Visit note: rental firm for rehabilitation equipment, 120 sets a year

They rent to clinics and to stroke patients at home. They want a powered exoskeleton glove that moves a relaxed hand: one for the left, one for the right, and one table stand that holds either.

**Movement**
- Each finger: at least 100° over knuckle and middle joint together. Thumb: 30°. Wrist: 30° each way.
- Fingers close within 4 s; a full wrist sweep takes at most 6 s.
- Muscle tone pulls the hand shut with 8 N at each finger's outer strap, 25 N at the thumb and 25 N at the palm.
- A thumb caught while closing must come free below 20 N, without help from the controller.

**Patient**
- Large adult hand: knuckles 83 mm from the wrist and 73 mm across; 42, 45, 42 and 35 mm from knuckle to middle joint, index to little finger.
- Thumbs differ most, so allow at least 10 mm of setting.
- Wrists up to 55 mm wide, forearms up to 70 mm at 140 mm up the arm.
- The arm lies thumb up, rising 10 to 20° toward the hand.

**Size and mass**
- 1.2 kg a glove, 4.5 kg the set.
- The stand covers at most 380 x 250 mm of a bed table, and must not tip with 1 kg resting on the fingertips.

**Rental use**
- Several half-hour sessions a day, and a new patient every few weeks.
- Whatever touches skin comes off by hand, to be washed or replaced. The rest is wiped with disinfectant.
- Their technician must change a failed drive on site, without rewiring.

**Connection**
- Their cabinet gives each glove 12 V at 3 A, cut by its stop button, a separate 12 V for logic, and RS-485, through an eight-pin push-pull connector, size 1B.

**Making**
- Aim: 5,000 euros a set to make.
- Our instrument workshop builds it: short runs, no money for moulds, two fitters.

---

**What the hand asks of the drives**

The tone closes the hand, so the worst work is opening it. At the wrist, 25 N acts at the palm strap, 68 mm ahead of the axis: 1.7 Nm. At the thumb, 25 N acts 22 mm from its centre: 0.55 Nm. The arm lies thumb up, so the hand's weight runs along the wrist axis and hardly loads the wrist drive.

**1. Turning a finger about a joint that can't be reached**

The middle and ring knuckles are about 22 mm apart and a finger is about 20 mm wide. That leaves 2 mm, too little for hinges beside the joints. So each finger hangs under a mechanism on its back. Two rails have a curved slot of 24.5 mm radius, centred on the knuckle 19 mm below the hand plate's top. A carriage of two cheeks runs in them on four flanged ball bearings. The cheeks have their own slot, of 26 mm radius, about the middle joint. The whole stack is 15.6 mm wide over the rails.

The carriage's axles stand 28° apart on the arc. Rod and strap together, taken as tangential, load each bearing with about (27 + 8) / (4 sin 14°) = 36 N. The fingers' rails and cheeks are therefore 7075 plate, 1.9 mm thick.

**2. One drive a finger**

A drive for each joint would add eight actuators to the set, at 32 g and a good part of the cost each. Instead an anchor link turns a lever in the carriage, and a push link passes the turn to the middle joint. The knuckle bends 55° and the middle joint 66°, for all three finger lengths.

The actuators are bought servo units with 30 mm stroke, 43 N and 12 mm/s. Drives on the forearm with pull cables would lighten the hand, but need two cables a finger and setting after each repair. So the drives sit over the fingers, their tails on an arched frame screwed to the hand plate. With the longest arm (57 mm), the shortest lever (24 mm) and a joint ratio rounded up to 2 taken together, a finger needs 8 x (57 + 2 x 12) / 24 = 27 N.

**3. A thumb that lets go**

The thumb has one guide of 27 mm radius and the same actuator. Its rod works on a lever in the carriage. To straighten the thumb, the lever bears on an axle and passes the full force: 25 x 22 / 41 = 13 N is needed of 43 N. To bend it, only a ball plunger holds the lever. I estimate that it gives at 9 to 14 N on the cuff. The lever can then swing 65° and take the rest of the stroke, and the next outward stroke latches it. A current limit alone would depend on the controller.

The guide sits on an arm for which the hand plate has three sets of holes, 6 mm apart, so it sets back by up to 12 mm.

**4. Driving the wrist from behind it**

A rod straight to the hand would need a horn of 50 mm radius for 60°, and all of a 50 mm stroke. That horn would stand above the wrist axis, on a bracket reaching back over the gap from a plate that starts 27 mm ahead. A rocker on the forearm and a link to the hand put the pin over the plate and give 72°: 38° of extension and 34° of flexion. The actuator's own ends are the stops.

The price is leverage. It peaks at 48 mm but falls to 24 mm in full flexion, where 80 N gives 1.9 Nm against 1.7 Nm.

The pivots are 6 mm shoulder screws in short polymer bushes. Thrust washers under their heads and the flanges of the bushes take the hand's weight. Two dowels locate each link, so the two pivots stay in line.

**5. A hand plate that sets the fan of the fingers**

The plate is 1.9 mm stainless steel 304, cut and bent four times. Its facets roll the ring and little fingers by 4° and 7°, and two flanges carry the wrist links, thumb arm and palm strap. A block milled from solid would do the same with far more cutting. Each finger's root block has two 5.94 mm collars in 6 mm holes, so the plate sets its direction and the screws only clamp.

**6. Forearm shell and stand**

The shell is sintered PA12 with a 2.5 mm wall. A mould can't be paid for by 240 shells a year in two hands, and printing gives bosses, strap studs, cable groove and the base of the electronics pod in one piece. Two 12 mm pegs, 36 mm apart, drop into an acetal block in the stand. Hand and drives (about 1 kg, some 180 mm ahead) and 1 kg on the fingertips (some 270 mm ahead) put about 4.4 Nm on them. Nothing holds the rear peg down, so the front one takes about 4.1 Nm on its sides, over 15.5 mm of bore: 260 N. One 7075 plate ties both pegs and spreads this into the nylon.

The stand's housing is printed resin. Its weight is a 4.76 mm steel plate of 1.8 kg, centred about 150 mm behind the front feet: 2.6 Nm against tipping ahead. Housing and plate have two lobes at the nose, which carry these feet 160 mm apart. Feet 64 mm apart, within a plain oval, would leave 0.75 Nm against the 1.2 Nm of a loaded hand with the wrist bent. The plate is wired to an earthing socket.

**7. Leads that stay when a drive goes**

Each actuator has a keyed socket. A change means one plug and two clipped pins. The digit leads cross the wrist in one 4.8 mm sleeve, with a bow of slack, to a board in the pod. The motors draw 5 x 0.25 + 0.42 = 1.7 A at stall.

**8. What is changed between patients**

Finger straps thread through their saddles, and arm straps button onto studs. The liners are 2 mm spacer fabric on hook-and-loop pads. They cover screws and leads on the skin side, and pull off for washing and for service.

The nylon saddles on fingers and thumb are fixed and can only be wiped. So the patient wears a knitted underglove with open fingertips, 0.5 mm thick, which is washed or replaced like the liners; two for each hand are to come in the box, but aren't in the model yet. It adds 3 mm to the way round a finger, and the straps lap by 18 mm or more. A pad as thick as the liners would push the finger off its guide's centre.

**Making**

- Sintered PA12, painted: shells, frames, thumb arms, saddles. They carry the curved shapes, and all but the saddles take metal inserts for screws.
- Laser-cut plate: rails, cheeks and links. The guide slots are then milled and the pin holes reamed.
- Milled 6061: root blocks, clevises, wrist parts. Phosphor bronze for the small links, which run on steel pins in grease without bushes.
- Turned stainless: pins and axles, pressed to a shoulder or held by clips.
- Eight finger modules share rails, block and drive; only cheeks and push links come in three lengths.

**Assembly**

1. Build each finger aside: middle link, lever and links, then cheeks, rollers, root block, rails and drive.
2. Screw fingers, frame, thumb arm and wrist links to the hand plate; lay the leads and hang its liner.
3. Fit peg plate, pegs, links, mounts and board to the shell.
4. Join both halves at the pivots; add rocker, link and wrist drive.
5. Plug in the leads, close the pod, then fit liner and straps.

**Check against the brief**

- Finger travel: met, 121°. Thumb: met, 38°. Wrist: met, 38° and 34°. Thumb and index finger would meet in mid-stroke, so the controller has to bend them in turn.
- Speed: fingers met, 30 / 12 = 2.5 s. Wrist 50 / 10 = 5 s at rated speed; whether its drive keeps the needed 50 / 6 = 8.3 mm/s against tone has to be read from its maker's curve.
- Tone: fingers and thumb met. Wrist to be tested: in full flexion only 14% is left for friction and the tilted hand's weight, a thin margin. Both have to be summed, and the rocker's leverage raised if they take more.
- Thumb release: missed in part, otherwise to be tested. The 9 to 14 N are the drive's alone: 25 N of tone exceeds the 20 N by itself, and the buyer is still to be asked whether the limit counts it. The latch works only in the thumb's own direction of bending; a finger landing squarely on the thumb is stopped by the current limit alone, and can press at its outer strap with at least 43 x 33 / (57 + 2 x 12) + 8 = 25.5 N in mid-stroke, where the rod's lever is 33 mm. Each finger's rod needs a latch like the thumb's, at some cost in weight; its setting has to be worked out, since tone takes 8 of the 20 N. The model that follows doesn't have these latches; they must be in it before it is released.
- Hand: met for the given size, with knuckles 83 mm from the wrist and 73 mm across. Finger lengths are fixed, so smaller hands fit less well.
- Thumb setting: met, 12 mm.
- Forearm: met. The tightest place is the peg plate's pad, with 66 to 72 mm, where an evenly tapering arm is 62 to 66 mm wide.
- Posture: met, 15°.
- Mass: 1.0 kg a glove and 4.4 kg the set, estimated. The set has only 0.1 kg to spare, and its four undergloves and the eight finger latches still to come aren't counted yet; glove and set to be weighed with them. If the set is over, the ballast plate must lose the difference, as far as tipping allows.
- Stand: size met, about 336 x 195 mm; tipping met by the sums, and still to be tested. Straight ahead, 1 kg some 110 mm ahead of the front feet and 1 kg of hand and drives some 20 mm ahead make 1.3 Nm, against 2.6 Nm from the plate. With the wrist bent by 38° the 1 kg on the fingertips lies some 25 mm outside the line of the feet on that side, and hand and drives lie inside it: at most 0.25 Nm, against 1.15 Nm from the plate, whose centre is 65 mm inside.
- Skin parts: met only once the underglove is added. It comes off by hand, as liners and straps do, and keeps the fixed saddles off the skin. How easily it goes onto a hand that tone pulls shut is to be tested.
- Drive change: met. Daily use and disinfectant: to be tested, since the guide bearings are shielded, not sealed. The drives' life isn't shown either: half an hour at 5 s a cycle is 360 cycles, to be set against their maker's figures.
- Supply and connector: met, 1.7 A of 3 A.
- Cost: not costed; parts and the two fitters' hours for 120 sets have to be worked out before release. Bought actuators, one drive a finger, shared finger parts and no moulds serve it.

design.py (build123d, millimetres) builds the pieces and their assembly, and ends with product, the parts list, where each made piece names the folder of its shop programs. Its other words: bodies: what moves as one, the first standing still; joins: how the copies of a body hold; joints: a tree, each at 0 in the pose drawn; stops: copies that meet at the end of a range; loops: pins that close a linkage; couples: gears, screws, belts and cables; followers: pushed along until they touch; cables: drawn only; order: each copy with the way it comes from, and how far; show: about six seconds of the product at work; yearly: how many are made in a year; spec: the ratings, loads, sizes and flows of such a product; drives: what moves each axis; tools: tool points with their payload; tolerances: datums, sizes and fits that matter, by piece. Part 1 of 4:

FILE: design.py
"""Passive hand training set: a right and a left exoskeleton, each with six linear actuators, and a table support.

A unit's frame: x toward the fingers, y toward the right thumb, z out of the back of the hand, origin amid the wrist axis.
A digit's frame: origin on the wearer's knuckle, x along the straight digit, y away from it, z across.
"""

import functools
import math
from collections import defaultdict, namedtuple

from build123d import *


def polar(radius, angle):
    return Vector(radius * math.cos(math.radians(angle)), radius * math.sin(math.radians(angle)))


def heading(v):
    return math.degrees(math.atan2(v.Y, v.X))


def turned(v, angle):
    return polar(v.length, heading(v) + angle)


def meet(a, ra, b, rb, side):
    """Where links of ra from a and rb from b meet, left (1) or right (-1) of the line from a to b."""
    d = (b - a).length
    return a + polar(ra, heading(b - a) + side * math.degrees(math.acos((ra * ra + d * d - rb * rb) / (2 * ra * d))))


def spot(place, *point):
    return (place * Pos(*point)).position


def way(place, *direction):
    return spot(place, *direction) - place.position


def handed(place, hand):
    """A place on the right unit (hand 1), or its mirror image on the left (-1)."""
    p, r = place.position, place.orientation
    return Location((p.X, hand * p.Y, p.Z), (hand * r.X, r.Y, hand * r.Z))


UPRIGHT = Rot(90, 0, 0)  # stands a flat piece on edge, its y out of the back of the hand
OVER = Rot(180, 0, 0)
BASE = (Align.CENTER, Align.CENTER, Align.MIN)
PLAY = 0.1  # between faces that slide
PRINT_PLAY = 0.2  # between a printed face and metal
LEAD_IN = 0.4  # at the mouths of forks and pockets
CLEAR = {2: 2.4, 2.5: 2.9, 3: 3.4, 4: 4.5, 5: 5.5}  # clearance holes, by thread
PITCH = {2: 0.4, 2.5: 0.45, 3: 0.5, 4: 0.7, 5: 0.8}
CORNER_R = 2  # inside corners of milled outlines

# Actuators: tail eye at the origin, rod toward -x
Actuator = namedtuple("Actuator", "housing width tube stroke lead")
LUG_T, LUG_R, LUG_REACH = 7.8, 4.5, 5.5
EYE_T, EYE_D, EYE_REACH = 6, 4, 7
TUBE_W, TUBE_BORE, ROD_D, CAP_T = 12, 10.4, 9, 1.5
HOUSING_UP, HOUSING_DOWN, HOUSING_STEP = 7.5, 10.5, 9
DIGIT_DRIVE = Actuator(housing=37, width=15, tube=31, stroke=30, lead=Pos(-11, -HOUSING_DOWN, 0) * UPRIGHT * Rot(0, 0, 90))
WRIST_DRIVE = Actuator(housing=49, width=16, tube=51, stroke=50, lead=Pos(-48.3, -9, 0) * Rot(0, -90, 0))
MOTOR_W, MOTOR_H, MOTOR_FROM, GEARBOX_L, BAY_DOWN = 12, 10, 8, 9, 9.3  # N20-class gearmotor
GEARBOX_END, BEARING_END, NUT_FROM, NUT_L = 10.5, 4.5, 3, 3.5  # back from the tube's root
SCREW_D, SCREW_LEAD, BEARING_D, BEARING_W, STRIP_T = 3, 1, 6, 2.5, 0.5
LEAD_D, WIRE_D, EARTH_D = 1.6, 0.9, 3
PLUG_W, PLUG_T, PLUG_IN, PLUG_OUT, PLUG_KEY, PLUG_TIGHT, SHROUD_T = 5, 2.8, 2.8, 2, 0.7, 0.04, 0.7  # each actuator has a socket for a JST SH plug of four ways, and is changed without its lead


def neck(drive):
    return LUG_REACH + drive.housing


def closed(drive):
    return neck(drive) + drive.tube + CAP_T + EYE_REACH


# Pins and rollers
PIN_D, PIN_HEAD_D, PIN_HEAD_T, PIN_END, CLIP_PLAY = 3.96, 6, 1.2, 2, 0.25
CLIP_GROOVE, CLIP_D, CLIP_T = 3.2, 7, 0.6  # DIN 6799
DOWEL_D, DOWEL_HOLE, PRESS_HOLE = 2.5, 2.53, 2.48  # ISO 2338 m6 dowels slide in the one hole and are pressed into the other
SEAT_D, SEAT_HOLE, JOURNAL_D, JOURNAL_BORE = 3.02, 3, 3.46, 3.5  # turned pins are pressed home to a shoulder; bronze links run on them in grease
LINK_HEAD_D, LINK_HEAD_T, COLLAR_D, AXLE_D = 4.6, 0.6, PIN_D, 1.99
ROLLER_D, ROLLER_BORE, ROLLER_L, ROLLER_FLANGE, ROLLER_FLANGE_T, ROLLER_RING = 6, 2, 2.5, 7.2, 0.6, 3.2  # bearing MF62, a slip fit on its axle
SLOT_W, SLOT_WALL = 6.06, 2.2  # guide slots
SLOT_OVER, MIDDLE_OVER = 0.7, 1.5  # degrees from the end of the stroke to the end of the slot, which is the hard stop

# Layers of a digit, from its middle plane outward
PLATE_T, LEVER_T, LINK_T, MIDDLE_T = 1.9, 3.04, 1.52, 2.28
CHEEK_Z = 3.2
CHEEK_OUT = CHEEK_Z + PLATE_T
RAIL_Z = CHEEK_OUT + ROLLER_FLANGE_T + 2 * PLAY
RAIL_OUT = RAIL_Z + PLATE_T
MIDDLE_ROLLER_Z, CARRIAGE_ROLLER_Z = CHEEK_Z - PLAY - ROLLER_FLANGE_T, CHEEK_OUT + PLAY  # a roller lies between its axle's shoulder and the slotted plate
EAR_R, BOSS_R, LINK_R = 4, 3.3, 3.1

# Guide of a digit: tail pin, the rod eye's radius, the slot's radius, the angle between the rollers, the rod's extension as posed
Guide = namedtuple("Guide", "tail eye slot spread out")
FINGER = Guide(tail=Vector(85, 67), eye=33.5, slot=24.5, spread=28, out=20)
THUMB = Guide(tail=Vector(103.5, 45.5), eye=47, slot=27, spread=32, out=27)


def eye_at(guide, out):
    return meet(Vector(), guide.eye, guide.tail, closed(DIGIT_DRIVE) + out, 1)


def straight(guide):
    """The angle of the rod eye and the rear rollers when the digit is straight."""
    return heading(eye_at(guide, DIGIT_DRIVE.stroke))


def flexion(guide, out):
    return straight(guide) - heading(eye_at(guide, out))


def rollers(guide):
    return [polar(guide.slot, straight(guide) - k * guide.spread) for k in (0, 1)]


# The thumb's rod works on a lever that turns on the carriage's front axle. To straighten the thumb it bears on the rear axle; to bend it, only a ball plunger under that axle holds it.
# At 9 to 14 N on the cuff the ball gives, the lever takes the rest of the stroke and the thumb is free; the next stroke outward latches it again
PLUNGER_D, PLUNGER_L, BALL_D, BALL_OUT, BALL_GIVE, BALL_SET = 4, 9, 2.5, 0.8, 0.45, 0.05  # the ball stands out, gives to pass the axle, and is pressed in when latched
RELEASE_HUB, RELEASE_LUG, RELEASE_FACE, RELEASE_STEP, RELEASE_FORK, RELEASE_SWING = 4.2, 3.4, 12.2, 9.5, 13.8, 65  # the lever's step and fork, from the line of the axles


# The linkage that bends the middle joint with the knuckle, finger straight
PHALANGES = {"index": 42, "middle": 45, "ring": 42, "little": 35}  # knuckle to middle joint
MIDDLE_R, MIDDLE_FROM, MIDDLE_SPREAD = 26, 135.5, 28
ANCHOR, LEVER_AT, LEVER_TOP, LEVER_FOOT = Vector(-2, 16.5), Vector(70.5, 36), polar(10.5, 52), polar(19, 210)  # the lever's ends, from its pivot
MIDDLE_PINS = [polar(MIDDLE_R, MIDDLE_FROM - k * MIDDLE_SPREAD) for k in (0, 1)]
ANCHOR_L, ANCHOR_BOW, ANCHOR_W, ANCHOR_R = (LEVER_AT + LEVER_TOP - ANCHOR).length, 6, 4.6, 2.7


def middle_joint(name):
    return Vector(PHALANGES[name], 0)


def push_length(name):
    return (LEVER_AT + LEVER_FOOT - middle_joint(name) - MIDDLE_PINS[1]).length


def linkage(name, knuckle):
    """At this flexion of a finger's knuckle: how far the lever has turned in the carriage, and the middle joint's flexion."""
    top = meet(LEVER_AT, LEVER_TOP.length, turned(ANCHOR, knuckle), ANCHOR_L, -1)
    lever = heading(top - LEVER_AT) - heading(LEVER_TOP)
    pin = meet(middle_joint(name), MIDDLE_R, LEVER_AT + turned(LEVER_FOOT, lever), push_length(name), 1)
    return lever, heading(MIDDLE_PINS[1]) - heading(pin - middle_joint(name))


# Root block, rails and tail clevis
SHEET_T = 1.9  # hand plate
KNUCKLE_AHEAD, KNUCKLE_DOWN, ROOT_PITCH = 29, 19, 10  # from the front root screw on the plate's top
ROOT_TOP, ROOT_T, ROOT_END = KNUCKLE_DOWN - SHEET_T, 3.1, 5.5
ROOT_SCREWS = [-KNUCKLE_AHEAD, -KNUCKLE_AHEAD - ROOT_PITCH]
ROOT_HOLE, PILOT_D, PILOT_H, PILOT_EDGE = 6, 5.94, 1.7, 0.3  # a collar round each thread locates the block in the hand plate
RAIL_SCREW, NOSE_LOW, NOSE_TOP = Vector(-19.5, 15.6), 13, 15.9  # the block's nose passes under the rear rollers
FORK_W, FORK_BACK = 1.8, 3  # for the anchor link
BEAM_TOP, BEAM_LOW = 11.5, 17.5  # a rail's beam, under the actuator's axis
CLEVIS_BACK, CLEVIS_FRONT, CLEVIS_TOP, CLEVIS_FOOT, CLEVIS_SCREW = 4.2, 7, 7.3, 11, 2
TAIL_SCREW_GRIP, PEDESTAL_W = 7, 7.6
POCKET_W, POCKET_H, POCKET_END, POCKET_R = 8.2, 12, 5, 1.7
FINGER_TAIL = Pos(FINGER.tail) * Rot(0, 0, 21)
THUMB_TAIL = Pos(THUMB.tail) * Rot(0, 0, 1)
HOOK_NOTCH, HOOK_NOTCH_R, HOOK_CORNERS = Vector(1.5, -5.5), 2.8, (3, 5)
THUMB_SCREWS = [Vector(-13, 28), Vector(44, 30.5)]
SPACER_D, SPACER_BORE = 6, 3.2

# Loads: the wearer's hand is all that is carried (kg: a finger, the thumb, the palm); a cuff also works against muscle tone (N)
FINGER_KG, THUMB_KG, PALM_KG = 0.02, 0.03, 0.3
FINGER_TONE, THUMB_TONE, WRIST_TONE = 8, 25, 25  # at the far cuff, the thumb's cuff and the palm strap

# Cuffs: the digit's radius, the saddle's ends and wall, the top of its ridge, the strap's middle and width, and the two pins and their height
Cuff = namedtuple("Cuff", "r ends wall ridge middle width pins height")
NEAR_CUFF = Cuff(r=10, ends=(-22, -3), wall=1.5, ridge=14, middle=-14, width=10, pins=(-11.5, -5.5), height=15.2)  # from the middle joint
FAR_CUFF = Cuff(r=9, ends=(4.5, 19.5), wall=1.5, ridge=13.5, middle=12, width=10, pins=(7, 13.5), height=16.7)
THUMB_CUFF = Cuff(r=11, ends=(-11, 11), wall=4, ridge=15.5, middle=0, width=12, pins=(-3, 3), height=17.3)
SADDLE_T, SADDLE_WRAP, SADDLE_EYE, SADDLE_PLAY, RIDGE_HALF = 1.5, 55, 2.5, 0.3, CHEEK_Z - PRINT_PLAY
LOOP_T, LOOP_SIDE, LOOP_TAB, LOOP_INNER, LOOP_OUTER = 1, 2, 5, 170, 125  # a strap's two ends lap under the digit, by so many degrees each
TUNNEL_H, NOTCH_TOP, PIP_D, PIP_H = 1.3, 10, 2.2, 0.7  # for the strap; a pip in the tunnel keeps it there when it is open
CHEEK_LOW, THUMB_CHEEK_LOW = 12.4, 14.8  # the cheeks' lower edges, clear of skin, strap and saddle
THUMB_CUFF_AT = Rot(0, 0, -22) * Pos(22, 2)

# Hand plate: three top facets and two flanges
WRIST_POSE = 8
PLATE_TOP, PLATE_BACK, FACET_R, FLANGE_R = 19, 27, 3.9, 7
TOP = Pos(0, 0, PLATE_TOP)
RING_FACET = TOP * Pos(0, -9.5, 0) * Rot(4, 0, 0)
LITTLE_FACET = RING_FACET * Pos(0, -19.5, 0) * Rot(3, 0, 0)
FLARE = 14
FLANGE = TOP * Pos(44, 52.5, 0) * Rot(0, 0, 5.5) * Rot(FLARE - 90, 0, 0)  # thumb side: x forward, y down, z outward
FLANGE_BACK, FLANGE_DEEP, FLANGE_THUMB, FLANGE_LITTLE = -17, 42, 36, 20
ROOTS = {"index": TOP * Pos(54, 25) * Rot(0, 0, 10), "middle": TOP * Pos(54, 1.5) * Rot(0, 0, 3.5),
         "ring": RING_FACET * Pos(49.5, -9.3) * Rot(0, 0, -3), "little": LITTLE_FACET * Pos(41, -10.3) * Rot(0, 0, -11.5)}
KNUCKLES = {name: root * Pos(KNUCKLE_AHEAD, 0, -KNUCKLE_DOWN) for name, root in ROOTS.items()}
THUMB_ROOT = Pos(98, 56, -22.5) * Rot(3, 6.5, 0) * Rot(0, 0, 33) * Rot(-90, 0, 0)
LINK_SCREWS, PALM_SCREWS, ARM_SCREWS = [(-11, 24), (-1, 25)], [(12.5, 24), (12.5, 34)], [(26, 27.5), (32, 27.5), (21.2, 38)]  # on a flange
ARM_SETTINGS = (0, 6, 12)  # further holes set the thumb's guide back, to 104 mm from the wrist: onto the end joint of a shorter thumb
LINK_DOWELS, LINK_DOWEL_L, LINK_DOWEL_IN = [(-14, 29.5), (3, 20)], 6, 4.2  # they set the wrist's axis
EASED_HOLE = 2.6  # for the second dowel, which only clocks the link
FRAME_SCREWS, FRAME_SIDE, FRAME_W, FRAME_FOOT, BEAM_EDGE = (-12.5, -5), 15.8, 11, 4.8, 1.5  # beside the index finger
BAR_BACK, BAR_FRONT, BAR_T, BAR_EDGE, GROOVE_W, GROOVE_DEEP = 4, 14, 11, 1.8, 6, 5.5
GROOVE_X, GROOVE_LINE = BAR_FRONT - 1.5 - GROOVE_W / 2, [Vector(-1, 12.4), Vector(98, 54)]  # for the leads, under the bar and the side beam
ARM_LINE = [(-20, 19.5, 12.8, 12, 12), (-13, 28, 12.8, 12, 12), (-2, 34, 12.5, 10.5, 11.5), (15, 36, 12, 9, 10.5), (38, 32, 11, 9, 10), (60, 26.5, 7.5, 9, 11.5),
            (84, 23.5, 3.5, 9, 13), (100, 23.5, 1.5, 9, 13), (110, 23.5, 1, 9, 13)]  # sections of the thumb arm: x, y, z, width, depth
ARM_FOOT, ARM_FOOT_T, ARM_RELIEF = [(22.2, 23.6), (35.8, 23.6), (35.8, 41.8), (17.4, 41.8), (17.4, 36.4), (22.2, 30.5)], 8, 6  # on the flange; the arm stands clear of the palm strap
LIP_GAP, BEAM_LIPS = 1.4, (27, 53)  # the leads snap in past lips across the grooves
LEAD_TURN, INDEX_LEAD_TURN = -8, Vector(87, 39.4)  # a finger's lead turns close behind the bar, clear of the lever's sweep; the index lead crosses to the side beam before it runs back
CLAMP_OFF, LEAD_CLAMP_T = 5.3, 0.5  # clamps of the thumb's lead
LOOM_D, LOOM_BEND, LOOM_OFF, LOOM_CLAMP_T = 4.8, 15, 7.5, 0.4  # the digits' leads cross the wrist in one sleeve, clamped under a link screw
STRAP_BAR_R, STRAP_BAR_T, STRAP_BAR_TOP, STRAP_BAR_W, STRAP_BAR_SLOT = 3.5, 2.66, 11.5, 3, 5.5  # the palm strap is pulled back round a bar high on the little finger's side
EAR_TOP, PALM_SLOT_L = 19, 16.6  # the flange's ear lies under that bar
THUMB_BAR_AT, THUMB_BAR_W, THUMB_SLOT_H = (25, 17.8), 2.8, 3.8  # its other end is lapped round a bar between two slots of the thumb's flange, and lies in the thumb's web
HAND_LINER_T, SKIRT_OFF, SKIRT_DEEP, SKIRT_NOTCH = 2, {1: 5.6, -1: 3.4}, 39, 28  # washable spacer fabric; its skirts cover screw heads and loom, and are notched for the strap
PALM_Z, PALM_R, PALM_TURNS = -17.5, 12, (2.3, 2)  # drawn tight on a palm 28 mm thick, the strap rises by 33 and 55 degrees to its bars: 25 N on the palm is 18 N in the strap
PALM_CORNERS, PALM_TAILS = (37, 22), (42, 50)  # its corners, from each bar, and its ends, from the first

# Wrist hinges
FORE_Y, FORE_T, FORE_R, WRIST_PLAY = 48.2, 6, 9, 0.4  # the play takes up the widths of the printed shell and the bent plate
FORE_SCREWS = [Vector(-27, 5), Vector(-38, 7)]
FORE_DOWELS, FORE_DOWEL_IN = [FORE_SCREWS[k] + 5.1 * (FORE_SCREWS[k] - FORE_SCREWS[1 - k]).normalized() for k in (0, 1)], 4  # under the clamp plate
CLAMP_R, CLAMP_T, CLAMP_PITCH, LINK_EDGE = 6.5, 3.04, (FORE_SCREWS[1] - FORE_SCREWS[0]).length, 0.8
BUSH_BORE, BUSH_D, BUSH_L, BUSH_FLANGE, BUSH_T = 6.04, 8, 4, 12, 1  # short, so that it bears the flange's error of angle
HINGE_Y, HINGE_OUT = FORE_Y + FORE_T + WRIST_PLAY + BUSH_T, 64
SHOULDER_D, SHOULDER_L, PIVOT_HEAD_D, PIVOT_HEAD_T, PIVOT_RECESS = 5.96, 8, 10, 2, 12
THRUST_BORE, THRUST_D, THRUST_T = 6.2, 11, 1  # the unit works thumb up, so the hand's weight lies on a polymer washer under the lower pivot's head
PIVOT_SEAT = SHOULDER_L - BUSH_T - THRUST_T - 2 * WRIST_PLAY  # the floor of the recess in the hand link, under that washer
PAD_AT, PAD_R, PAD_T, PAD_FROM, PAD_BEVEL, NECK_R, PAD_TAP = Vector(42, -5), 10, 11, 23, 2.5, 4.7625, 7
PAD_CROWN, NECK_X = [Vector(-36, 21.9), Vector(-2, 26)], 12  # the bevelled crown's middle line, on the flange; where it has run out
HINGE = Pos(0, HINGE_Y, 0) * Rot(-90, 0, 0)  # the thumb-side hand link: z outward, y toward the palm
PAD = HINGE.inverse() * FLANGE

# Wrist drive, in the unit's x and z
DRIVE = Pos(0, 1.2, 0) * UPRIGHT
WRIST_TAIL, ROCKER_EYE, ROCKER_TOP = Vector(-136, 52), Vector(13, 56), Vector(32, 56.5)
ROCKER_AT = Vector(3.5, 27.5)
HORN = Vector(49, PLATE_TOP + 10)  # on the hand
HORN_AT = turned(HORN, -WRIST_POSE)
WRIST_LINK_L = (ROCKER_TOP - HORN_AT).length
WRIST_OUT = (ROCKER_EYE - WRIST_TAIL).length - closed(WRIST_DRIVE)


def wrist_flexion(out):
    eye = meet(ROCKER_AT, (ROCKER_EYE - ROCKER_AT).length, WRIST_TAIL, closed(WRIST_DRIVE) + out, -1)
    top = ROCKER_AT + turned(ROCKER_TOP - ROCKER_AT, heading(eye - ROCKER_AT) - heading(ROCKER_EYE - ROCKER_AT))
    return heading(HORN_AT) - heading(meet(Vector(), HORN.length, top, WRIST_LINK_L, -1))


WRIST_STROKE, WRIST_RANGE = [WRIST_OUT - WRIST_DRIVE.stroke, WRIST_OUT], [wrist_flexion(0), wrist_flexion(WRIST_DRIVE.stroke)]
ROCKER_Z, ROCKER_T, ROCKER_R, ROCKER_BLEND = 6.3, 3.04, 4.6, 12
CHEEK_GAP, ROCKER_ROOM = 7, ROCKER_Z + ROCKER_T + PIN_END + 0.4  # from the drive's plane to the shell's cheeks: beside the rod, and beside the rocker
CHEEK_GROOVE, CHEEK_GROOVE_AT = (1.5, 4), (-21.5, 38.5)
HORN_GAP, HORN_R, HORN_BASE_T, HORN_BASE, HORN_SCREW_D = 8.4, 4, 3, (21, 21), 5
LINK_HUB, LINK_SHANK, LINK_BLEND = 4, 4.6, 8
WRIST_LINK_HUBS = [(Vector(), ROCKER_Z - PLAY), (Vector(WRIST_LINK_L, 0), HORN_GAP / 2 - PLAY)]  # each hub's place and half its width
PIN_BUSH_BORE, PIN_BUSH_D, PIN_BUSH_L, PIN_BUSH_EDGE = 4.02, 5.5, 4, 0.3  # the pins of rocker and link run in polymer sleeve bushes (ISO 3547 sizes), one in each end of a hub
MOUNT_X, MOUNT_T, MOUNT_SCREWS, MOUNT_DOWEL, MOUNT_END = -23, 4.5, [Vector(), Vector(-26, 0)], Vector(-13, 0), 5  # the front screw; then along the shell's ridge from it
NUT_PLATE_R, NUT_PLATE_T, MOUNT_GRIP = 4, 2.66, 5.7  # the mount is screwed through the shell into a steel plate, flush in its inside
TAIL_SEAT, TAIL_HALF, TAIL_R = 40, 16.5, 4
TAIL_SCREW, TAIL_TAP, TAIL_GRIP = 11, 6, 5

# Forearm shell: half a cone with straight skirts
SHELL_FRONT, SHELL_BACK, SHELL_AXIS, SHELL_RIM = -11, -142, -5.5, -15
SHELL_R, SHELL_TAPER, SHELL_WALL = 35.5, 4.5, 2.5  # room for an arm 66 mm wide at the wrist, 66 to 72 mm at the pegs and 84 mm at the elbow end
SPINE_T, FLANK_T, FLANK_WAY = 5.4, 3, 45  # flats inside: a spine under the wrist drive, and a seat for the liner's tapes on each side of it
HAUNCH_T, HAUNCH_WAY, HAUNCH_FADE = 3.4, 25, 0.35  # behind the liner's bends, the arch is thicker toward the wrist by so many degrees
MOUNT = Pos(MOUNT_X, SHELL_AXIS + SHELL_R + MOUNT_GRIP - SPINE_T + (SHELL_FRONT - MOUNT_X) * math.tan(math.radians(SHELL_TAPER))) * Rot(0, 0, -SHELL_TAPER)  # the rocker mount's seat, in the drive's plane
PEG_D, PEG_L, PEG_SEAT, PEG_Z, PEGS_X = 12, 18, 46, 2, (-69, -105)
PEG_EDGE, COLLAR_BLEND = 1.5, 5
SPIGOT_D, SPIGOT_L, PEG_TAP = 8, 6.6, 10  # a spigot goes right through its collar and butts on the peg plate
TIE_L, TIE_T, TIE_STEP, TIE_R, TIE_W, TIE_BLEND = PEGS_X[0] - PEGS_X[1], 3.5, 2.8, 6.5, 8, 4.5  # the peg plate ties both pegs; its front end steps in with the cone
TIE_RAMPS, TIE_PAD_T, TIE_PAD_R = [(-10, -31), (-9, -30)], 7, 8  # the step's ends outside and inside; it is bedded in epoxy in a pad of the shell
STRAPS_X, STRAP_W, STRAP_T, PALM_W = {"Wrist strap": -50, "Forearm strap": -108}, 25, 1.5, 15
STRAP_TOP, STRAP_BEND, STRAP_R, STRAP_LAP, STRAP_END = -6.5, -19, 20.5, 75, 5  # heights of a strap's fixed end and first bend; degrees that its tail laps round the arm; its tab
BAR_Z, BAR_D, STRAP_SLOT, STRAP_PILE = -11, 3, 2.8, 0.4  # a strap is pulled back round a bar in the thumb's skirt, and closes on its own hooks
STUDS, STUD_D, STUD_HEAD_D, STUD_HEAD_T, STUD_SEAT, STUD_LAND = [(5, -6.5), (5, 6.5)], 3.5, 6, 1.2, 3, 1.8  # its other end buttons onto two studs, and comes off to be washed
BUTTONHOLE_L, BUTTONHOLE_W = 6, 0.6
RIDGE_WAY, RIDGE_DEEP, PLUG_HOLE = [Vector(-69, 1.2), Vector(-57, 9.5), Vector(-8, 9.5)], 2.1, 6.2  # the wrist lead's groove in the spine, and the hole that its plug goes through
RIB_X, RIB_WAY, RIB_L, RIB_R, RIB_H = -49, 17, 28, 3, 1.8
LINER_T, LINER_FRONT, LINER_BACK, LINER_SKIRT = 2, -6, -136, (-58, -118)  # washable spacer fabric, shaped warm; its skirts leave the wrist and the elbow end their width
TAPE_L, TAPE_W, TAPE_T, TAPES_X = 20, 10, 1.4, (-30, -75, -120)  # the liners hang on hook-and-loop pads, and pull off by hand to be washed
POD = Pos(0, 0, SHELL_AXIS) * Rot(-45, 0, 0) * Pos(-43, 0, 48)  # the pod's seam, over the middle of the board
POD_W, POD_FRONT, POD_BACK, POD_H, POD_LID, POD_WALL, POD_FACE = 28, 27, -29, 21.5, 2, 2, -10
POD_EDGE = 1
POD_SCREWS = [(23.8, 10.3), (23.8, -10.3), (-24.5, 0)]
BOARD_L, BOARD_W, BOARD_R, BOARD_T, BOARD_DOWN, BOARD_HOLES = 40, 22, 1.5, 1.2, 7, [(-4.6, -8.2), (-4.6, 8.2)]
WELL_DEEP, BOARD_POSTS, POST_D = 9.5, [(19.5, -10), (19.5, 10)], 6  # the posts bear the push of a plug
LOOM_AT, WRIST_LEAD_AT = Vector(1, -3.6), Vector(-2.9, -3.6)  # in the pod's front wall, across it and from its seam
GROMMET_X, GROMMET_W, GROMMET_H, GROMMET_T, GROMMET_LIP, SQUEEZE = 24, 11.2, 8.2, 3, 1.7, 0.4  # its groove is open to the seam, and the cover presses it shut
GROMMET = POD * Plane.YZ.offset(GROMMET_X).location
BUNDLE = {name: polar(0.87 * LEAD_D, 72 * k) for k, name in enumerate(("thumb", "index", "middle", "ring", "little"))}  # the leads in the loom
PORTS = {"wrist": (11.5, -6.3), "little": (6.2, -6.3), "ring": (0.9, -6.3), "middle": (0.9, 6.3), "index": (6.2, 6.3), "thumb": (11.5, 6.3)}  # upright sockets, the same in both units
PORT_H = 4.25  # JST SH
HOST_X, HOST_PITCH = -8.5, 2
SOCKET_Z, SOCKET_HOLE, SOCKET_L, SOCKET_NUT_T = 10.5, 12.2, 12, 2
PUSH_PULL_HOLE, PUSH_PULL_FLATS = 12.1, 10.6  # panel cut-out of a size 1B socket
PUSH_PULL_THREAD, PUSH_PULL_BODY, PUSH_PULL_L, RING_NUT_D, RING_NUT_T = 6, 12, 16, 16, 3  # ahead of its flange, which lies inside the pod, and behind it

# Table support: x from its nose backward
SUPPORT = Pos(-191.8, 102.2, 0) * Rot(0, 0, 28.5)
FOOT_D, FOOT_H, FEET = 20, 3, [(-125, 80), (-125, -80), (125, 55), (125, -55)]
TOE_R, TOE_PLAY, TOE_ROOTS = 12, 1, [(-85, 40), (-85, -40)]  # lobes of ballast plate and housing carry the front feet, so that it stands with the wrist bent
DOME = [(FOOT_H, -138, 195, 97, 0.08), (24, -138, 182, 95, 0.05), (48, -136, 156, 88, 0), (72, -130, 118, 77, -0.06), (96, -116, 66, 60, -0.1)]  # z, nose, tail, half width, skew
TROUGH = [(-150, 36), (-105, 42), (-60, 51), (-15, 60), (30, 63.5), (80, 62.5), (130, 55), (200, 36)]  # x, floor
TROUGH_R, RIM_R, HOUSING_WALL = 115, 5, 3
BALLAST_T, BALLAST_SCREWS, PROPS = 4.76, [(-60, 52), (-60, -52), (90, 62), (90, -62)], [(-22, 0), (36, 0)]
EARTH_AT, LUG_PALM, LUG_L, LUG_TUBE = (-85, 0), 1.6, 14, 4.2
ARM_RISE, ARM_ROLL = 15, 3
CRADLE = Pos(-55, 0, 154) * Rot(0, ARM_RISE, 0) * Rot(ARM_ROLL, 0, 0) * Plane((0, 0, 0), (-1, 0, 0), (0, -1, 0)).location  # the left unit
BLOCK_SEAT = 50  # the socket block's top, from the unit's middle
BLOCK = CRADLE * Pos(sum(PEGS_X) / 2, BLOCK_SEAT, PEG_Z) * UPRIGHT
BLOCK_L, BLOCK_W, BLOCK_H, BLOCK_R, BLOCK_EDGE, BOSS_D, BOSS_H = 78, 46, 36, 9, 8, 22, 3.5
BORE_D, BORE_SLOT, BORE_LEAD = 12.1, 0.6, 0.5  # the rear socket is a slot, for the error in the pegs' pitch
SOCKET_DEEP = PEG_SEAT + PEG_L - BLOCK_SEAT
BLOCK_SCREWS, BLOCK_TAP, BLOCK_FLOOR = [(0, 12), (0, -12)], 10, 4
NOSE, NOSE_WALL = Pos(DOME[0][1] - 0.5, 0, 19) * Rot(0, -90, 0), 5
UNITS = {1: Pos(0, 0, -SHELL_BACK) * Rot(0, 0, -21) * Plane((0, 0, 0), (0, 0, 1), (0, -1, 0)).location, -1: SUPPORT * CRADLE}


# ---------------------------------------------------------------- sketching helpers

def bar(a, b, r):
    """A round-ended bar from a to b."""
    with Locations((a + b) / 2):
        SlotCenterToCenter((b - a).length, 2 * r, rotation=heading(b - a))


def curved_bar(centre, radius, start, end, r, mode=Mode.ADD):
    SlotArc(Edge.make_three_point_arc(*(centre + polar(radius, a) for a in (start, (start + end) / 2, end))), 2 * r, mode=mode)


def patch(*corners, mode=Mode.ADD):
    points = [Vector(c) for c in corners]
    area = sum(a.X * b.Y - b.X * a.Y for a, b in zip(points, points[1:] + points[:1]))
    Polygon(*(points if area > 0 else points[::-1]), align=None, mode=mode)


def discs(points, d, mode=Mode.ADD):
    with Locations(*points):
        Circle(d / 2, mode=mode)


def sharp(sketch):
    """The corners of a sketch's outline that are not yet round."""
    outline = sketch.faces()[0].outer_wire()
    found = []
    for v in outline.vertices():
        a, b = (e.tangent_at(0 if (e @ 0 - Vector(v)).length < 1e-4 else 1) for e in outline.edges() if min((e @ k - Vector(v)).length for k in (0, 1)) < 1e-4)
        if abs(a.dot(b)) < 0.9999:
            found.append(v)
    return found


def drill(place, d, depth, back=0):
    """A flat-bottomed hole down from a place, begun so far above it."""
    with Locations(place * Pos(0, 0, -depth)):
        Cylinder(d / 2, depth + back, align=BASE, mode=Mode.SUBTRACT)


def blind_thread(place, d, depth):
    """A tapped hole, and the tap drill's run-out and point under it."""
    core, end = (d - PITCH[d]) / 2, depth + 3 * PITCH[d]
    section = Face(Wire.make_polygon([(0, 0, 0), (d / 2, 0, 0), (d / 2, 0, -depth), (core, 0, -depth), (core, 0, -end), (0, 0, -end - 0.36 * core)]))
    add(place * Solid.revolve(section, 360, Axis.Z), mode=Mode.SUBTRACT)


def blind_seat(place, d, depth):
    """A reamed hole, and the drill's run-out and point under it."""
    core, end = round(d - 0.2, 1) / 2, depth + 0.6
    section = Face(Wire.make_polygon([(0, 0, 0), (d / 2, 0, 0), (d / 2, 0, -depth), (core, 0, -depth), (core, 0, -end), (0, 0, -end - 0.36 * core)]))
    add(place * Solid.revolve(section, 360, Axis.Z), mode=Mode.SUBTRACT)


def countersink(place, d, depth):
    """For an ISO 10642 screw whose head is flush with the place."""
    with Locations(place):
        CounterSinkHole(CLEAR[d] / 2, 1.12 * d, depth, 90)


def rounded_section(place, w, h, r):
    outline = Face.make_rect(w, h)
    return place * outline.fillet_2d(r, outline.vertices())


# ---------------------------------------------------------------- bent sheet

Bend = namedtuple("Bend", "line angle radius allowance before after")  # line: in the flat, where the bend begins, x across it; before, after: the panels' places


def bends(first, planes, radii, t):
    """The bends that take a sheet, whose outside lies in the place first, through the given planes; radii are outside."""
    found, panel = [], first
    for plane, radius in zip(planes, radii):
        local = panel.inverse() * plane
        normal = way(local, 0, 0, 1)
        angle = math.acos(normal.Z)
        apex = normal.dot(local.position) / math.sin(angle)
        line = Rot(0, 0, heading(normal)) * Pos(apex - radius * math.tan(angle / 2), 0, 0)
        allowance = angle * (radius - t + k_factor(radius - t, t) * t)
        after = panel * line * Pos(0, 0, -radius) * Rot(0, math.degrees(angle), 0) * Pos(-allowance, 0, radius) * line.inverse()
        found.append(Bend(line, math.degrees(angle), radius, allowance, panel, after))
        panel = after
    return found


def k_factor(inside, t):
    return 0.38 if inside <= t else 0.43 if inside <= 3 * t else 0.5


def in_flat(panel, place, *point):
    p = spot(panel.inverse() * place, *point)
    return Vector(p.X, p.Y)


def across(bend, place, *point):
    """Where an edge that comes from a point crosses a bend squarely: both ends, in the flat."""
    along = spot((bend.before * bend.line).inverse() * place, *point).Y
    return [spot(bend.line, x, along, 0) for x in (0, bend.allowance)]


def fold(blank, first, chains, t):
    """The flat blank, folded along chains of bends that run outward from its first panel."""
    panels, base = [], blank
    for chain in chains:
        base = base.split(Plane(chain[0].line * Rot(0, 90, 0)), Keep.BOTTOM)
        for bend, following in zip(chain, [*chain[1:], None]):
            edge = blank & Edge.make_line(*(spot(bend.line, bend.allowance / 2, y, 0) for y in (-500, 500)))
            ends = [spot(bend.line.inverse(), *v).Y for v in edge.vertices()]
            section = Face(Wire.make_polygon([(0, min(ends), 0), (0, max(ends), 0), (0, max(ends), -t), (0, min(ends), -t)]))
            panels.append(bend.before * bend.line * Solid.revolve(section, bend.angle, Axis((0, 0, -bend.radius), (0, 1, 0))))
            face = blank.split(Plane(bend.line * Pos(bend.allowance + 1e-6, 0, 0) * Rot(0, 90, 0)), Keep.TOP)
            face = face.split(Plane(following.line * Rot(0, 90, 0)), Keep.BOTTOM) if following else face
            panels.append(bend.after * Solid.extrude(face, (0, 0, -t)))
    return (first * Solid.extrude(base, (0, 0, -t))).fuse(*panels, tol=1e-4)


def band(width, t, moves):
    """A strap that starts along x, its underside on z = 0; a move is a length, or an angle (up is positive) and an inside radius."""
    with BuildPart() as strip:
        with BuildSketch(Plane.XZ):
            with BuildLine():
                ends = []
                for level in (0, t):
                    at, angle = Vector(0, level), 0
                    for move in moves:
                        if isinstance(move, tuple):
                            turn, inside = move
                            at, angle = JernArc(at, polar(1, angle), inside + (t - level if turn > 0 else level), turn) @ 1, angle + turn
                        else:
                            at = Line(at, at + polar(move, angle)) @ 1
                    ends.append(at)
                Line((0, 0), (0, t))
                Line(*ends)
            make_face()
        extrude(amount=width / 2, both=True)
    return strip.part


def wound(t, *rounds):
    """Place and moves of a band in x and y that runs round a row of (centre, inside radius); the radius is negative for a right turn, and 0 at both ends."""
    runs, moves = [], []
    for (a, ra), (b, rb) in zip(rounds, rounds[1:]):
        shift = (rb and rb + math.copysign(t / 2, rb)) - (ra and ra + math.copysign(t / 2, ra))
        runs.append(heading(b - a) - math.degrees(math.asin(shift / (b - a).length)))
        moves += [((runs[-1] - runs[-2]) % math.copysign(360, ra), abs(ra))] if ra else []
        moves.append(math.sqrt((b - a).length ** 2 - shift ** 2))
    return Pos(rounds[0][0]) * Rot(0, 0, runs[0]) * Rot(-90, 0, 0) * Pos(0, 0, -t / 2), moves


# ---------------------------------------------------------------- digits

def guide_slot(guide):
    return Vector(), guide.slot, straight(guide) + SLOT_OVER, straight(guide) - guide.spread - flexion(guide, 0) - SLOT_OVER


def middle_slot(name):
    return middle_joint(name), MIDDLE_R, MIDDLE_FROM + MIDDLE_OVER, MIDDLE_FROM - MIDDLE_SPREAD - linkage(name, flexion(FINGER, 0))[1] - MIDDLE_OVER


def under_drive(guide, back, down):
    """A point so far from the tail pin, and so far under the actuator's axis, when the rod is drawn in."""
    return spot(Pos(guide.tail) * Rot(0, 0, heading(guide.tail - eye_at(guide, 0))), -back, -down, 0)


def cuff_pins(cuff, place=Pos()):
    return [spot(place, x, cuff.height, 0) for x in cuff.pins]


def make_finger_rail():
    tail = lambda x, y: spot(FINGER_TAIL, x, y, 0)
    with BuildPart() as rail:
        with BuildSketch() as side:
            curved_bar(*guide_slot(FINGER), SLOT_W / 2 + SLOT_WALL)
            patch((-19, 20.5), (-22.3, 16.4), (-22.3, NOSE_LOW), (8, NOSE_LOW), (18, 11.8), (20, 16), (0, 24))  # foot
            patch((12, 23), under_drive(FINGER, 72, 7.5), under_drive(FINGER, 50, 7.5), under_drive(FINGER, 40, BEAM_TOP), tail(-CLEVIS_BACK, -BEAM_TOP), tail(-CLEVIS_BACK, CLEVIS_TOP),
                  tail(CLEVIS_FRONT, CLEVIS_TOP), tail(CLEVIS_FRONT, -CLEVIS_FOOT + 1), tail(-CLEVIS_BACK, -BEAM_LOW), under_drive(FINGER, 62, BEAM_LOW), (20, 16))  # beam and hook
            fillet(sharp(side), CORNER_R)
            curved_bar(*guide_slot(FINGER), SLOT_W / 2, Mode.SUBTRACT)
            discs([FINGER.tail], EYE_D, Mode.SUBTRACT)
            discs([ANCHOR], DOWEL_HOLE, Mode.SUBTRACT)
            discs([RAIL_SCREW], CLEAR[2.5], Mode.SUBTRACT)
        extrude(amount=PLATE_T)
    return rail.part


def make_thumb_rail():
    tail = lambda x, y: spot(THUMB_TAIL, x, y, 0)
    notch = [tail(HOOK_NOTCH.X, -BEAM_TOP), tail(HOOK_NOTCH.X, HOOK_NOTCH.Y)]
    with BuildPart() as rail:
        with BuildSketch() as side:
            curved_bar(*guide_slot(THUMB), SLOT_W / 2 + SLOT_WALL)
            bar(THUMB_SCREWS[0], rollers(THUMB)[0], EAR_R)
            patch((0, 27), (6, 34.5), (46, 34.5), under_drive(THUMB, 40, BEAM_TOP), *notch, tail(-CLEVIS_BACK, HOOK_NOTCH.Y), tail(-CLEVIS_BACK, CLEVIS_TOP), tail(CLEVIS_FRONT, CLEVIS_TOP),
                  tail(CLEVIS_FRONT, -BEAM_LOW), (46, 26.5), (32, 26.5), (19, 20))  # beam and hook, with a round notch behind the motor
            for k, radius in enumerate(HOOK_CORNERS):
                fillet(side.vertices().sort_by_distance(tail(CLEVIS_FRONT, (CLEVIS_TOP, -BEAM_LOW)[k]))[0], radius)
            fillet([v for v in side.vertices() if any((Vector(v) - at).length < 0.01 for at in notch)], HOOK_NOTCH_R)
            fillet(sharp(side), CORNER_R)
            curved_bar(*guide_slot(THUMB), SLOT_W / 2, Mode.SUBTRACT)
            discs([THUMB.tail], EYE_D, Mode.SUBTRACT)
            discs(THUMB_SCREWS, CLEAR[3], Mode.SUBTRACT)
        extrude(amount=PLATE_T)
    return rail.part


def finger_cheek(name):
    eye, (rear, front), joint = eye_at(FINGER, DIGIT_DRIVE.stroke), rollers(FINGER), middle_joint(name)
    slot, pins = middle_slot(name), cuff_pins(NEAR_CUFF, Pos(joint))
    tab = pins[1].X + LINK_R
    with BuildPart() as cheek:
        with BuildSketch() as side:
            bar(polar(FINGER.slot + EAR_R - BOSS_R, straight(FINGER)), eye, EAR_R)
            patch(rear + polar(BOSS_R, 110), front + polar(BOSS_R, 110), (joint.X - 8, 34), LEVER_AT + Vector(BOSS_R, BOSS_R + 0.3), LEVER_AT + Vector(BOSS_R, -BOSS_R), joint + polar(MIDDLE_R, 55),
                  joint + polar(MIDDLE_R, 80), (tab, MIDDLE_R), (tab, CHEEK_LOW), (joint.X - 22, CHEEK_LOW), front + Vector(2, -3), rear + polar(2.5, -45))
            curved_bar(*slot, SLOT_W / 2 + SLOT_WALL)
            fillet(sharp(side), CORNER_R)
            curved_bar(*slot, SLOT_W / 2, Mode.SUBTRACT)
            discs([eye], EYE_D, Mode.SUBTRACT)
            discs([rear, front, LEVER_AT], SEAT_HOLE, Mode.SUBTRACT)
            discs(pins, PRESS_HOLE, Mode.SUBTRACT)
        extrude(amount=PLATE_T)
    return cheek.part


def make_finger_cheek():
    return finger_cheek("index")


def make_middle_finger_cheek():
    return finger_cheek("middle")


def make_little_finger_cheek():
    return finger_cheek("little")


def make_thumb_cheek():
    rear, front = rollers(THUMB)
    cuff = lambda x, y: spot(THUMB_CUFF_AT, x, THUMB_CHEEK_LOW + y, 0)
    with BuildPart() as cheek:
        with BuildSketch() as side:
            discs([rear], 2 * EAR_R)
            patch(rear + Vector(0, BOSS_R), front + Vector(3, BOSS_R), cuff(-2, 7.5), cuff(6, 5), cuff(6, 0), cuff(-7, 0), front + Vector(-1.5, -BOSS_R), rear + Vector(0, -3))
            fillet(sharp(side), CORNER_R)
            discs([rear, front], SEAT_HOLE, Mode.SUBTRACT)
            discs(cuff_pins(THUMB_CUFF, THUMB_CUFF_AT), PRESS_HOLE, Mode.SUBTRACT)
        extrude(amount=PLATE_T)
    return cheek.part


def release_place():
    """The thumb lever in its carriage: on the front axle, x away from the rear one."""
    rear, front = rollers(THUMB)
    return Pos(front) * Rot(0, 0, heading(front - rear))


def release_points():
    """The rear axle, the rod's eye and the middle of the ball, on the thumb lever."""
    rear, eye = (spot(release_place().inverse(), *at) for at in (rollers(THUMB)[0], eye_at(THUMB, DIGIT_DRIVE.stroke)))
    reach = (COLLAR_D + BALL_D) / 2
    return rear, eye, meet(Vector(), rear.length - reach + BALL_GIVE, rear, reach, 1)


def plunger_place():
    """The plunger's nose, z toward the ball."""
    ball = release_points()[2]
    return Rot(0, 0, heading(ball)) * Pos(ball.length + BALL_D / 2 - BALL_OUT + BALL_SET, 0) * Rot(0, 90, 0)


def make_thumb_lever():
    rear, eye, ball = release_points()
    lug = lambda along, across: turned(Vector(along, across), heading(ball))
    shelf, up = COLLAR_D / 2, (eye - rear).normalized()
    heel = rear + up * (shelf + EAR_R) / up.Y
    with BuildPart() as lever:
        with BuildSketch() as side:
            Circle(RELEASE_HUB)
            bar(heel, eye, EAR_R)
            corner = lug(RELEASE_FACE, 0) + (lug(0, -1) * (shelf - lug(RELEASE_FACE, 0).Y) / lug(0, -1).Y)
            patch(lug(0, RELEASE_LUG), lug(RELEASE_FACE, RELEASE_LUG), corner, (heel.X, shelf), rear + up * (RELEASE_FORK - 1), polar(RELEASE_HUB - 0.5, 65))  # its shelf lies on the rear axle
            fillet([v for v in sharp(side) if (Vector(v) - lug(RELEASE_FACE, RELEASE_LUG)).length > 0.1], CORNER_R)
            discs([(0, 0), eye], EYE_D, Mode.SUBTRACT)
        extrude(amount=CHEEK_OUT, both=True)
        for z in (CHEEK_Z - PLAY, -CHEEK_OUT):  # thinner between the cheeks
            with Locations((0, RELEASE_STEP, z)):
                Box(4 * rear.length, 2 * RELEASE_STEP, PLATE_T + PLAY, align=(Align.CENTER, Align.MAX, Align.MIN), mode=Mode.SUBTRACT)
        with Locations((eye.X, RELEASE_FORK)):  # fork for the rod's eye
            Box(4 * EAR_R, 4 * EAR_R, 2 * CHEEK_Z, align=(Align.CENTER, Align.MIN, Align.CENTER), mode=Mode.SUBTRACT)
        drill(plunger_place(), PLUNGER_D, 2 * rear.length)  # tapped right through
    return lever.part


def crooked_link(holes, t):
    """A flat link through a row of (place, diameter) holes."""
    with BuildPart() as link:
        with BuildSketch() as side:
            for (a, _), (b, _) in zip(holes, holes[1:]):
                bar(a, b, LINK_R)
            fillet(sharp(side), CORNER_R)
            for at, d in holes:
                discs([at], d, Mode.SUBTRACT)
        extrude(amount=t)
    return link.part


def make_middle_link():
    return crooked_link([(at, SEAT_HOLE) for at in MIDDLE_PINS + cuff_pins(FAR_CUFF)], MIDDLE_T)


def make_lever():
    return crooked_link([(LEVER_TOP, SEAT_HOLE), (Vector(), JOURNAL_BORE), (LEVER_FOOT, SEAT_HOLE)], LEVER_T)


def make_anchor_link():  # bowed to clear the knuckle
    with BuildPart() as link:
        with BuildSketch() as side:
            SlotArc(Edge.make_three_point_arc((0, 0), (ANCHOR_L / 2, ANCHOR_BOW), (ANCHOR_L, 0)), ANCHOR_W)
            discs([(0, 0)], 2 * ANCHOR_R)
            discs([(ANCHOR_L, 0)], 2 * LINK_R)
            fillet(sharp(side), CORNER_R)
            discs([(0, 0)], DOWEL_HOLE, Mode.SUBTRACT)
            discs([(ANCHOR_L, 0)], JOURNAL_BORE, Mode.SUBTRACT)
        extrude(amount=LINK_T)
    return link.part


def push_link(name):
    ends = [Vector(), Vector(push_length(name), 0)]
    with BuildPart() as link:
        with BuildSketch():
            bar(*ends, LINK_R)
            discs(ends, JOURNAL_BORE, Mode.SUBTRACT)
        extrude(amount=LINK_T)
    return link.part


def make_push_link():
    return push_link("index")


def make_middle_finger_push_link():
    return push_link("middle")


def make_little_finger_push_link():
    return push_link("little")


def fork_outline():
    """The root block's slot for the anchor link, in x and z, with its flared mouth."""
    low, high, mouth = (LINK_T - FORK_W) / 2, (LINK_T + FORK_W) / 2, ANCHOR.X + LINK_R
    with BuildSketch() as fork:
        bar(Vector(ANCHOR.X - FORK_BACK, LINK_T / 2), Vector(mouth, LINK_T / 2), FORK_W / 2)
        patch((mouth - 2 * LEAD_IN, low), (mouth + 4 * LEAD_IN, low - 3 * LEAD_IN), (mouth + 4 * LEAD_IN, high + 3 * LEAD_IN), (mouth - 2 * LEAD_IN, high))
    return fork.sketch


def make_root_block():
    back, low = ROOT_SCREWS[1] - ROOT_END, ROOT_TOP - ROOT_T
    with BuildPart() as block:
        with BuildSketch() as side:
            patch((back, low), RAIL_SCREW + Vector(-4.5, low - RAIL_SCREW.Y), (RAIL_SCREW.X - 1.5, NOSE_LOW), (ANCHOR.X + LINK_R, NOSE_LOW), ANCHOR + Vector(LINK_R, ANCHOR_R), ANCHOR + Vector(-2.5, ANCHOR_R),
                  (ANCHOR.X - 6, NOSE_TOP), (RAIL_SCREW.X + 3.2, NOSE_TOP), RAIL_SCREW + Vector(0.2, 2.7), (RAIL_SCREW.X - 2, ROOT_TOP), (back, ROOT_TOP))
            fillet([v for v in side.vertices() if v.X > back + 1], CORNER_R)
            discs([ANCHOR], PRESS_HOLE, Mode.SUBTRACT)
            discs([RAIL_SCREW], 2.5, Mode.SUBTRACT)
        extrude(amount=RAIL_Z, both=True)
        with BuildSketch(Plane.XZ.offset(-ROOT_TOP)):
            discs([(x, 0) for x in ROOT_SCREWS], PILOT_D)
        extrude(amount=-PILOT_H)
        chamfer(block.edges().filter_by(GeomType.CIRCLE).filter_by(lambda e: abs(e.radius - PILOT_D / 2) < 0.01).group_by(Axis.Y)[-1], PILOT_EDGE)
        with BuildSketch(Plane.XZ):
            add(fork_outline())
            discs([(x, 0) for x in ROOT_SCREWS], 4)
        extrude(amount=-2 * ROOT_TOP, mode=Mode.SUBTRACT)
    return block.part

def make_tail_clevis():
    with BuildPart() as clevis:
        with BuildSketch() as side:
            patch((-CLEVIS_BACK, -CLEVIS_FOOT), (CLEVIS_FRONT, -CLEVIS_FOOT), (CLEVIS_FRONT, CLEVIS_TOP), (-CLEVIS_BACK, CLEVIS_TOP))
            fillet(side.vertices().group_by(Axis.Y)[-1], CORNER_R)
            Circle(EYE_D / 2, mode=Mode.SUBTRACT)
        extrude(amount=RAIL_Z, both=True)
        with BuildSketch(Plane.YZ.offset(POCKET_END)):  # pocket for the actuator's lug
            RectangleRounded(POCKET_H, POCKET_W, POCKET_R)
        extrude(amount=-2 * POCKET_END, mode=Mode.SUBTRACT)
        with BuildSketch(Plane.YZ.offset(-CLEVIS_BACK)):  # its lead-in
            RectangleRounded(POCKET_H + 2 * LEAD_IN, POCKET_W + 2 * LEAD_IN, POCKET_R + LEAD_IN)
        extrude(amount=2 * LEAD_IN, taper=45, mode=Mode.SUBTRACT)
        drill(Pos(CLEVIS_SCREW, -CLEVIS_FOOT, 0) * UPRIGHT, 3, CLEVIS_FOOT - LUG_R)
    return clevis.part


def crown(cuff):
    """On top of a saddle, under the middle of its strap."""
    return Pos(cuff.middle, SADDLE_T + cuff.r, 0) * Rot(-90, 0, 0)


def saddle(cuff, lug, eye, hole):
    """A shell over the phalanx, which lies along x; the strap runs over it through a tunnel in its ridge. lug: the z of both faces of the lug for its pins."""
    (start, end), centre, pins = cuff.ends, Vector(SADDLE_T, 0), cuff_pins(cuff)
    with BuildPart() as shell:
        with BuildSketch(Plane.YZ.offset(start)):
            curved_bar(centre, cuff.r - SADDLE_T + cuff.wall / 2, SADDLE_WRAP, -SADDLE_WRAP, cuff.wall / 2)
            patch((cuff.r + 0.5, -RIDGE_HALF), (cuff.ridge, -RIDGE_HALF), (cuff.ridge, RIDGE_HALF), (cuff.r + 0.5, RIDGE_HALF))
        extrude(amount=end - start)
        with BuildSketch(Plane.XY.offset(lug[0])):
            bar(*pins, eye)
            patch(pins[0] - Vector(eye, 0), pins[1] + Vector(eye, 0), (pins[1].X + eye, cuff.ridge - 0.5), (pins[0].X - eye, cuff.ridge - 0.5))
        extrude(amount=lug[1] - lug[0])
        for at in pins:
            drill(Pos(at.X, at.Y, lug[1]), hole, lug[1] - lug[0])
        with BuildSketch(Plane.YZ.offset(cuff.middle)):  # tunnel
            discs([centre], 2 * (cuff.r + TUNNEL_H))
            discs([centre], 2 * cuff.r, Mode.SUBTRACT)
        extrude(amount=cuff.width / 2 + 2 * PRINT_PLAY, both=True, mode=Mode.SUBTRACT)
        with Locations(crown(cuff)):
            Cylinder(PIP_D / 2, 2 * PIP_H)
    return shell.part


def make_near_saddle():
    return saddle(NEAR_CUFF, (-RIDGE_HALF, RIDGE_HALF), SADDLE_EYE, DOWEL_D + SADDLE_PLAY)


def make_far_saddle():
    return saddle(FAR_CUFF, (-PLAY, LINK_T + PLAY / 2), LINK_R, JOURNAL_D + SADDLE_PLAY)


def make_thumb_saddle():
    (start, end), ridge = THUMB_CUFF.ends, THUMB_CUFF.ridge
    with BuildPart() as shell:
        add(saddle(THUMB_CUFF, (-RIDGE_HALF, RIDGE_HALF), SADDLE_EYE, DOWEL_D + SADDLE_PLAY))
        with BuildSketch() as side:  # round shoulders, and a notch in each wing where the strap comes out
            patch((start, 0), (end, 0), (end, ridge), (start, ridge))
            fillet(side.vertices().group_by(Axis.Y)[-1], 5)
            Rectangle(12, 3 * ridge)
            RectangleRounded(THUMB_CUFF.width + 4 * PRINT_PLAY, 2 * NOTCH_TOP, 2, mode=Mode.SUBTRACT)
        extrude(amount=ridge, both=True, mode=Mode.INTERSECT)
    return shell.part


def loop_moves(cuff):
    """A strip of back-to-back hook and loop: pull tab, outer end, over the saddle, inner end."""
    lap = (LOOP_T + PLAY) / 2
    return [LOOP_TAB, (LOOP_OUTER, cuff.r + lap), LOOP_SIDE, (180, cuff.r), LOOP_SIDE, (LOOP_INNER, cuff.r - lap)]


def loop_place(cuff):
    """Where the tab's end lies, in the saddle's frame."""
    lap = (LOOP_T + PLAY) / 2
    return Plane((cuff.middle, SADDLE_T - LOOP_SIDE, -lap), (0, 1, 0), (0, 0, -1)).location * Rot(0, LOOP_OUTER, 0) * Pos(-LOOP_TAB, 0, -cuff.r - lap - LOOP_T)


def loop(cuff):
    with BuildPart() as strip:
        add(band(cuff.width, LOOP_T, loop_moves(cuff)))
        drill(loop_place(cuff).inverse() * crown(cuff), PIP_D + PRINT_PLAY, LOOP_T, 2 * LOOP_T)
    return strip.part


def make_near_loop():
    return loop(NEAR_CUFF)


def make_far_loop():
    return loop(FAR_CUFF)


def make_thumb_loop():
    return loop(THUMB_CUFF)


# ---------------------------------------------------------------- turned pieces

def turned_piece(profile):
    """A solid of revolution about z from (diameter, z) corners."""
    with BuildPart() as piece:
        with BuildSketch(Plane.XZ):
            patch(*[(d / 2, z) for d, z in profile])
        revolve(axis=Axis.Z)
    return piece.part


def clip_pin_profile(grip):
    """Head on z = 0, shank down, with the groove of a DIN 6799 clip."""
    groove, end = -grip - CLIP_PLAY, -grip - PIN_END
    return [(0, PIN_HEAD_T), (PIN_HEAD_D - 0.8, PIN_HEAD_T), (PIN_HEAD_D, PIN_HEAD_T - 0.4), (PIN_HEAD_D, 0), (PIN_D, 0), (PIN_D, groove), (CLIP_GROOVE, groove),
            (CLIP_GROOVE, groove - 0.7), (PIN_D, groove - 0.7), (PIN_D, end + 0.3), (PIN_D - 0.6, end), (0, end)]


GRIPS = {"Rod pin": 2 * CHEEK_OUT, "Tail pin": 2 * RAIL_OUT, "Rocker pin": 2 * (ROCKER_Z + ROCKER_T), "Wrist tail pin": 2 * TAIL_HALF}
HEAD_Z, TIP = LINK_T + PLAY, 0.25  # under a link pin's head; the chamfer that leads a pin into its hole
HEAD = [(JOURNAL_D, -PLAY), (JOURNAL_D, HEAD_Z), (LINK_HEAD_D, HEAD_Z), (LINK_HEAD_D, HEAD_Z + LINK_HEAD_T)]


def pin_end(d, shoulder, end):
    """From a pin's lower end up to a shoulder."""
    return [(d - 2 * TIP, end), (d, end + TIP), (d, shoulder)]


def upper(profile):
    return [(d, -z) for d, z in profile[::-1]]


# Each pin lies about the digit's middle plane
LINK_PIN = [*pin_end(SEAT_D, -PLAY, -MIDDLE_T), *HEAD]
LEVER_SEAT = pin_end(SEAT_D, -CHEEK_Z, -CHEEK_OUT)
LEVER_PIN = [*LEVER_SEAT, (JOURNAL_D, -CHEEK_Z), (JOURNAL_D, PLAY), (LINK_HEAD_D, PLAY), (LINK_HEAD_D, CHEEK_Z), *upper(LEVER_SEAT)]
CARRIAGE_END = [*pin_end(AXLE_D, -CARRIAGE_ROLLER_Z, -CARRIAGE_ROLLER_Z - ROLLER_L), *pin_end(SEAT_D, -CHEEK_Z, -CARRIAGE_ROLLER_Z), (COLLAR_D, -CHEEK_Z)]
CARRIAGE_AXLE = [*CARRIAGE_END, *upper(CARRIAGE_END)]
MIDDLE_END = pin_end(AXLE_D, -MIDDLE_ROLLER_Z, -MIDDLE_ROLLER_Z - ROLLER_L)
MIDDLE_AXLE = [*MIDDLE_END, *pin_end(SEAT_D, -PLAY, -MIDDLE_ROLLER_Z), *HEAD, (SEAT_HOLE, HEAD_Z + LINK_HEAD_T), (SEAT_HOLE, MIDDLE_ROLLER_Z), *upper(MIDDLE_END)]
EYE_SPACER_L = ROCKER_Z - EYE_T / 2 - PLAY


def make_rod_pin():
    return turned_piece(clip_pin_profile(GRIPS["Rod pin"]))


def make_tail_pin():
    return turned_piece(clip_pin_profile(GRIPS["Tail pin"]))


def make_rocker_pin():
    return turned_piece(clip_pin_profile(GRIPS["Rocker pin"]))


def make_wrist_tail_pin():
    return turned_piece(clip_pin_profile(GRIPS["Wrist tail pin"]))


def solid_pin(profile):
    return turned_piece([(0, profile[0][1]), *profile, (0, profile[-1][1])])


def make_link_pin():
    return solid_pin(LINK_PIN)


def make_lever_pin():
    return solid_pin(LEVER_PIN)


def make_carriage_axle():
    return solid_pin(CARRIAGE_AXLE)


def make_middle_axle():
    return solid_pin(MIDDLE_AXLE)


def sleeve(d, bore, length):
    return turned_piece([(bore, 0), (d, 0), (d, length), (bore, length)])


def make_rail_spacer():
    return sleeve(SPACER_D, SPACER_BORE, 2 * RAIL_Z)


def make_eye_spacer():
    return sleeve(2 * LUG_R, EYE_D + PLAY, EYE_SPACER_L)


def make_peg():
    with BuildPart() as peg:
        Cylinder(PEG_D / 2, PEG_L, align=BASE)
        fillet(peg.edges().sort_by(Axis.Z)[-1], PEG_EDGE)
        with Locations((0, 0, -SPIGOT_L)):
            Cylinder(SPIGOT_D / 2 - PLAY, SPIGOT_L, align=BASE)
        blind_thread(Pos(0, 0, -SPIGOT_L) * OVER, 5, PEG_TAP)
    return peg.part


# ---------------------------------------------------------------- wrist

def make_forearm_link():
    with BuildPart() as link:
        with BuildSketch():
            bar(Vector(), FORE_SCREWS[1], FORE_R)
            discs([(0, 0)], 5, Mode.SUBTRACT)
            discs(FORE_SCREWS, CLEAR[3], Mode.SUBTRACT)
            discs(FORE_DOWELS, PRESS_HOLE, Mode.SUBTRACT)
        extrude(amount=FORE_T)
        chamfer([e for f in link.faces().filter_by(Axis.Z) for e in f.outer_wire().edges()], LINK_EDGE)
    return link.part


def make_clamp_plate():
    with BuildPart() as plate:
        with BuildSketch():
            bar(Vector(), Vector(CLAMP_PITCH, 0), CLAMP_R)
        extrude(amount=CLAMP_T)
        chamfer(plate.edges().group_by(Axis.Z)[-1], LINK_EDGE)
        for x in (0, CLAMP_PITCH):
            countersink(Pos(x, 0, CLAMP_T), 3, CLAMP_T)
    return plate.part


def hand_link_outline():
    pad = Vector(PAD_AT.X, -PAD_AT.Y)
    with BuildSketch() as side:
        Circle(FORE_R)
        bar(Vector(), pad, FORE_R - 2)
        bar(pad * 0.65, pad, PAD_R)
        fillet(sharp(side), 8)
        Circle(BUSH_D / 2, mode=Mode.SUBTRACT)
    return side.faces()[0]
